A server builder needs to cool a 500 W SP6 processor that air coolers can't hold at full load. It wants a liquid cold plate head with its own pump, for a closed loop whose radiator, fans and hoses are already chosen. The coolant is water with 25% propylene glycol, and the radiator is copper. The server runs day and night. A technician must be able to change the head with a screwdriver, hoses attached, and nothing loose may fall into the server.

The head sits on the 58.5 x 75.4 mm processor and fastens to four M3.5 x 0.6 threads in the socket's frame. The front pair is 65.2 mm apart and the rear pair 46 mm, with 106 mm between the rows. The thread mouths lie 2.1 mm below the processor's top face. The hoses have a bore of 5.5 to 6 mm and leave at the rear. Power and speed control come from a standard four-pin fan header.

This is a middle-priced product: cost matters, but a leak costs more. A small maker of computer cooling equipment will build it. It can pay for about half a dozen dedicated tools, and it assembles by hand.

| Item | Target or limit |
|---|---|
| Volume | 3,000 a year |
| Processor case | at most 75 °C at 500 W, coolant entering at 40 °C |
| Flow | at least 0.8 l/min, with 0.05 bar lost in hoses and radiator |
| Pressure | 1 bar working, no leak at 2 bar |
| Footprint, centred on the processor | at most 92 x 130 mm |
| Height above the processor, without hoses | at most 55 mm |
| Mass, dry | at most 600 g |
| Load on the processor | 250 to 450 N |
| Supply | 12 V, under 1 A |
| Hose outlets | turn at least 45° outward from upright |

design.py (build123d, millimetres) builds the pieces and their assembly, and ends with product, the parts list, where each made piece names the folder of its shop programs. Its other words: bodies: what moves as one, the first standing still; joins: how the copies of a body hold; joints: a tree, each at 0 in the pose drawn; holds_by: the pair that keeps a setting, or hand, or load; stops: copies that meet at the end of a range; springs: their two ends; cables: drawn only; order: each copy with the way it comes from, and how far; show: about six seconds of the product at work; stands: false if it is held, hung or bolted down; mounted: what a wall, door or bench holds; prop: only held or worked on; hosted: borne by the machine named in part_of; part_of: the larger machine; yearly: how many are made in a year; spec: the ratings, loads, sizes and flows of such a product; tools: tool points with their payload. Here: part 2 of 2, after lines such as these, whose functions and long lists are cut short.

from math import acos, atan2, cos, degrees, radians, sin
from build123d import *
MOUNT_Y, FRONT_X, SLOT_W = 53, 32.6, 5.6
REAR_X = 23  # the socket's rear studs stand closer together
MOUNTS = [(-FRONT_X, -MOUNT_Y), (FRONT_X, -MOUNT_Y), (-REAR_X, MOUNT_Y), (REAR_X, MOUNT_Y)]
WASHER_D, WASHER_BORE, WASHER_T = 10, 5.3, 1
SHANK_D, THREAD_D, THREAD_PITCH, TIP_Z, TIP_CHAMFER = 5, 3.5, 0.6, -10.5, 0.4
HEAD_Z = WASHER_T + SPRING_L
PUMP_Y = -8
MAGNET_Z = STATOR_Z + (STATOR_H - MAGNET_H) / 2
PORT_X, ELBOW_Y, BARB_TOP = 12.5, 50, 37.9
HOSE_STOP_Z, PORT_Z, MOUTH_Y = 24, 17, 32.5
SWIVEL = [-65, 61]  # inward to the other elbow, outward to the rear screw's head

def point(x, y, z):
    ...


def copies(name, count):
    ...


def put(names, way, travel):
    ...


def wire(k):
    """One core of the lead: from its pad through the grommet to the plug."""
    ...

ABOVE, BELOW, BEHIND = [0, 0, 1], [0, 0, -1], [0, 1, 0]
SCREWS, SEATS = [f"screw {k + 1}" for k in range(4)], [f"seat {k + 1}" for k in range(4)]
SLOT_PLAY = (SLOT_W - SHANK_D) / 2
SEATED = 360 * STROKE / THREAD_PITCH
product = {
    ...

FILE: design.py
    "bodies": {
        "frame": ["Pump body-1"],
        "rotor": ["Impeller-1", "Bush-1", "Rotor magnet-1"],
        "inlet": ["Hose elbow-1", "O-ring-1", "O-ring-2"],
        "outlet": ["Hose elbow-2", "O-ring-3", "O-ring-4"],
        **{name: [f"Mounting screw-{k + 1}", f"Clip-{k + 1}"] for k, name in enumerate(SCREWS)},
        **{name: [f"Washer-{k + 1}"] for k, name in enumerate(SEATS)},
    },
    "joins": [
        ["Shaft-1", "Pump body-1", "overmould"], ["Bush-1", "Impeller-1", "overmould"], ["Rotor magnet-1", "Impeller-1", "glue"],
        ["Stator-1", "Pump body-1", "glue"], ["Stator-1", "Driver board-1", "solder"], ["Cold plate-1", "Processor-1", "rests"],
        *[[name, "Pump body-1", "press"] for name in copies("Insert", 12)],  # pressed in hot, flush with the flange
    ],
    "joints": [
        # The stator's field turns the rotor through the wall of the can.
        {"name": "pump", "type": "hinge", "on": "frame", "moves": "rotor", "at": point(0, PUMP_Y, MAGNET_Z), "axis": ABOVE},
        *[{"name": f"{name} swivel", "type": "hinge", "on": "frame", "moves": name, "at": point(side * PORT_X, MOUTH_Y, PORT_Z), "axis": [0, side, 0],
           "range": SWIVEL, "holds_by": [seal, "Pump body-1"]} for name, side, seal in (("inlet", -1, "O-ring-1"), ("outlet", 1, "O-ring-3"))],
        *[{"name": SEATS[k], "type": "slide", "on": "frame", "moves": SEATS[k], "at": point(x, y, 0), "axis": [1 if x * y > 0 else -1, 0, 0],
           "range": [-SLOT_PLAY, FRONT_X - REAR_X + SLOT_PLAY], "holds_by": [f"Washer-{k + 1}", "Mounting plate-1"]} for k, (x, y) in enumerate(MOUNTS)],
        *[{"name": SCREWS[k], "type": "screw", "on": SEATS[k], "moves": SCREWS[k], "at": point(x, y, 0), "axis": BELOW,
           "pitch": THREAD_PITCH, "range": [0, SEATED]} for k, (x, y) in enumerate(MOUNTS)],
    ],
    "stops": [{"joint": name, "at": 0, "between": [f"Clip-{k + 1}", "Mounting plate-1"]} for k, name in enumerate(SCREWS)],
    "springs": [{"copy": f"Spring-{k + 1}", "from": [SEATS[k], point(x, y, WASHER_T)], "to": [SCREWS[k], point(x, y, HEAD_Z)]} for k, (x, y) in enumerate(MOUNTS)],
    "cables": [wire(k) for k in range(4)],
    "order": [
        {"put": ["Pump body-1"]},
        put("Shaft-1", BELOW, 40),  # shaft and bush are in place from the mould; here they are steps of their own
        put(copies("Insert", 12), BELOW, 15),
        {"group": "rotor", "steps": [{"put": ["Impeller-1"]}, put("Bush-1", ABOVE, 25), put("Rotor magnet-1", ABOVE, 15)]},
        put("@rotor", BELOW, 35),
        put("Thrust washer-1", BELOW, 15),  # onto the shaft of the upturned body, its flats toward the ledges
        {"group": "partition", "steps": [{"put": ["Partition-1"]}, put("Casing seal-1", ABOVE, 10)]},
        put("@partition", BELOW, 20),
        put(copies("Partition screw", 4), BELOW, 20),
        put("Jet pad-1", BELOW, 15),
        put("Perimeter seal-1", BELOW, 10),
        put("Mounting plate-1", BELOW, 15),
        put("Cold plate-1", BELOW, 15),
        put(copies("Cold plate screw", 12), BELOW, 20),
        *[step for k, name in enumerate(("inlet", "outlet")) for step in (
            {"group": name, "steps": [{"put": [f"Hose elbow-{k + 1}"]}, put(f"O-ring-{2 * k + 1}", [0, -1, 0], 12), put(f"O-ring-{2 * k + 2}", [0, -1, 0], 12)]},
            put(f"@{name}", BEHIND, 35))],
        put("Retainer-1", ABOVE, 20),
        put("Retainer screw-1", BEHIND, 25),
        put("Stator-1", ABOVE, 25),
        put("Driver board-1", ABOVE, 15),
        put(copies("Board screw", 3), ABOVE, 15),
        put("Grommet-1", [-1, 0, 0], 15),
        put("Plug-1", BEHIND, 15),
        put("Housing-1", ABOVE, 45),
        put(copies("Housing screw", 4), BELOW, 20),
        put("Lid-1", ABOVE, 15),
        put(copies("Lid screw", 4), ABOVE, 15),
        put(copies("Washer", 4), ABOVE, 40),
        put(copies("Spring", 4), ABOVE, 40),
        put(copies("Mounting screw", 4), ABOVE, 50),
        put(["Clip-1", "Clip-2"], [0, -1, 0], 15),
        put(["Clip-3", "Clip-4"], BEHIND, 15),
        put("Processor-1", BELOW, 15),
    ],
    "show": [
        {"move": {"screw 1": SEATED, "screw 4": SEATED}, "seconds": 1.3},
        {"move": {"screw 2": SEATED, "screw 3": SEATED}, "seconds": 1.3},
        {"move": {"inlet swivel": 45, "outlet swivel": 45}, "seconds": 1},
        {"move": {"inlet swivel": 0, "outlet swivel": 0}, "seconds": 1},
        {"move": {"pump": 1800}, "seconds": 1.5, "steady": True},
    ],
    "stands": False,
    "mounted": ["Processor-1"],
    "part_of": "server with a closed liquid cooling loop",

    "spec": {
        "volts": 12, "watts": 4,  # what the pump draws
        "grams": 530,
        "mates": [["Mounting screw-1", "M3.5x0.6"]],
        "swap": {"pull": ABOVE, "grip": "Housing-1", "tools": True, "undo": copies("Mounting screw", 4)},
        "loop": {"of": "PG25", "lpm": 1, "bar": 1, "inlet": 40, "drop_bar": 0.06},  # the head's share of the pump's 0.13 bar
        "flows": [{"of": "PG25", "bar": 1, "lpm": 1, "in": point(-PORT_X, ELBOW_Y, BARB_TOP - 1), "out": point(PORT_X, ELBOW_Y, BARB_TOP - 1)}],
        "loads": [{"in": "Pump body-1", "bar": 1}],
    },
}
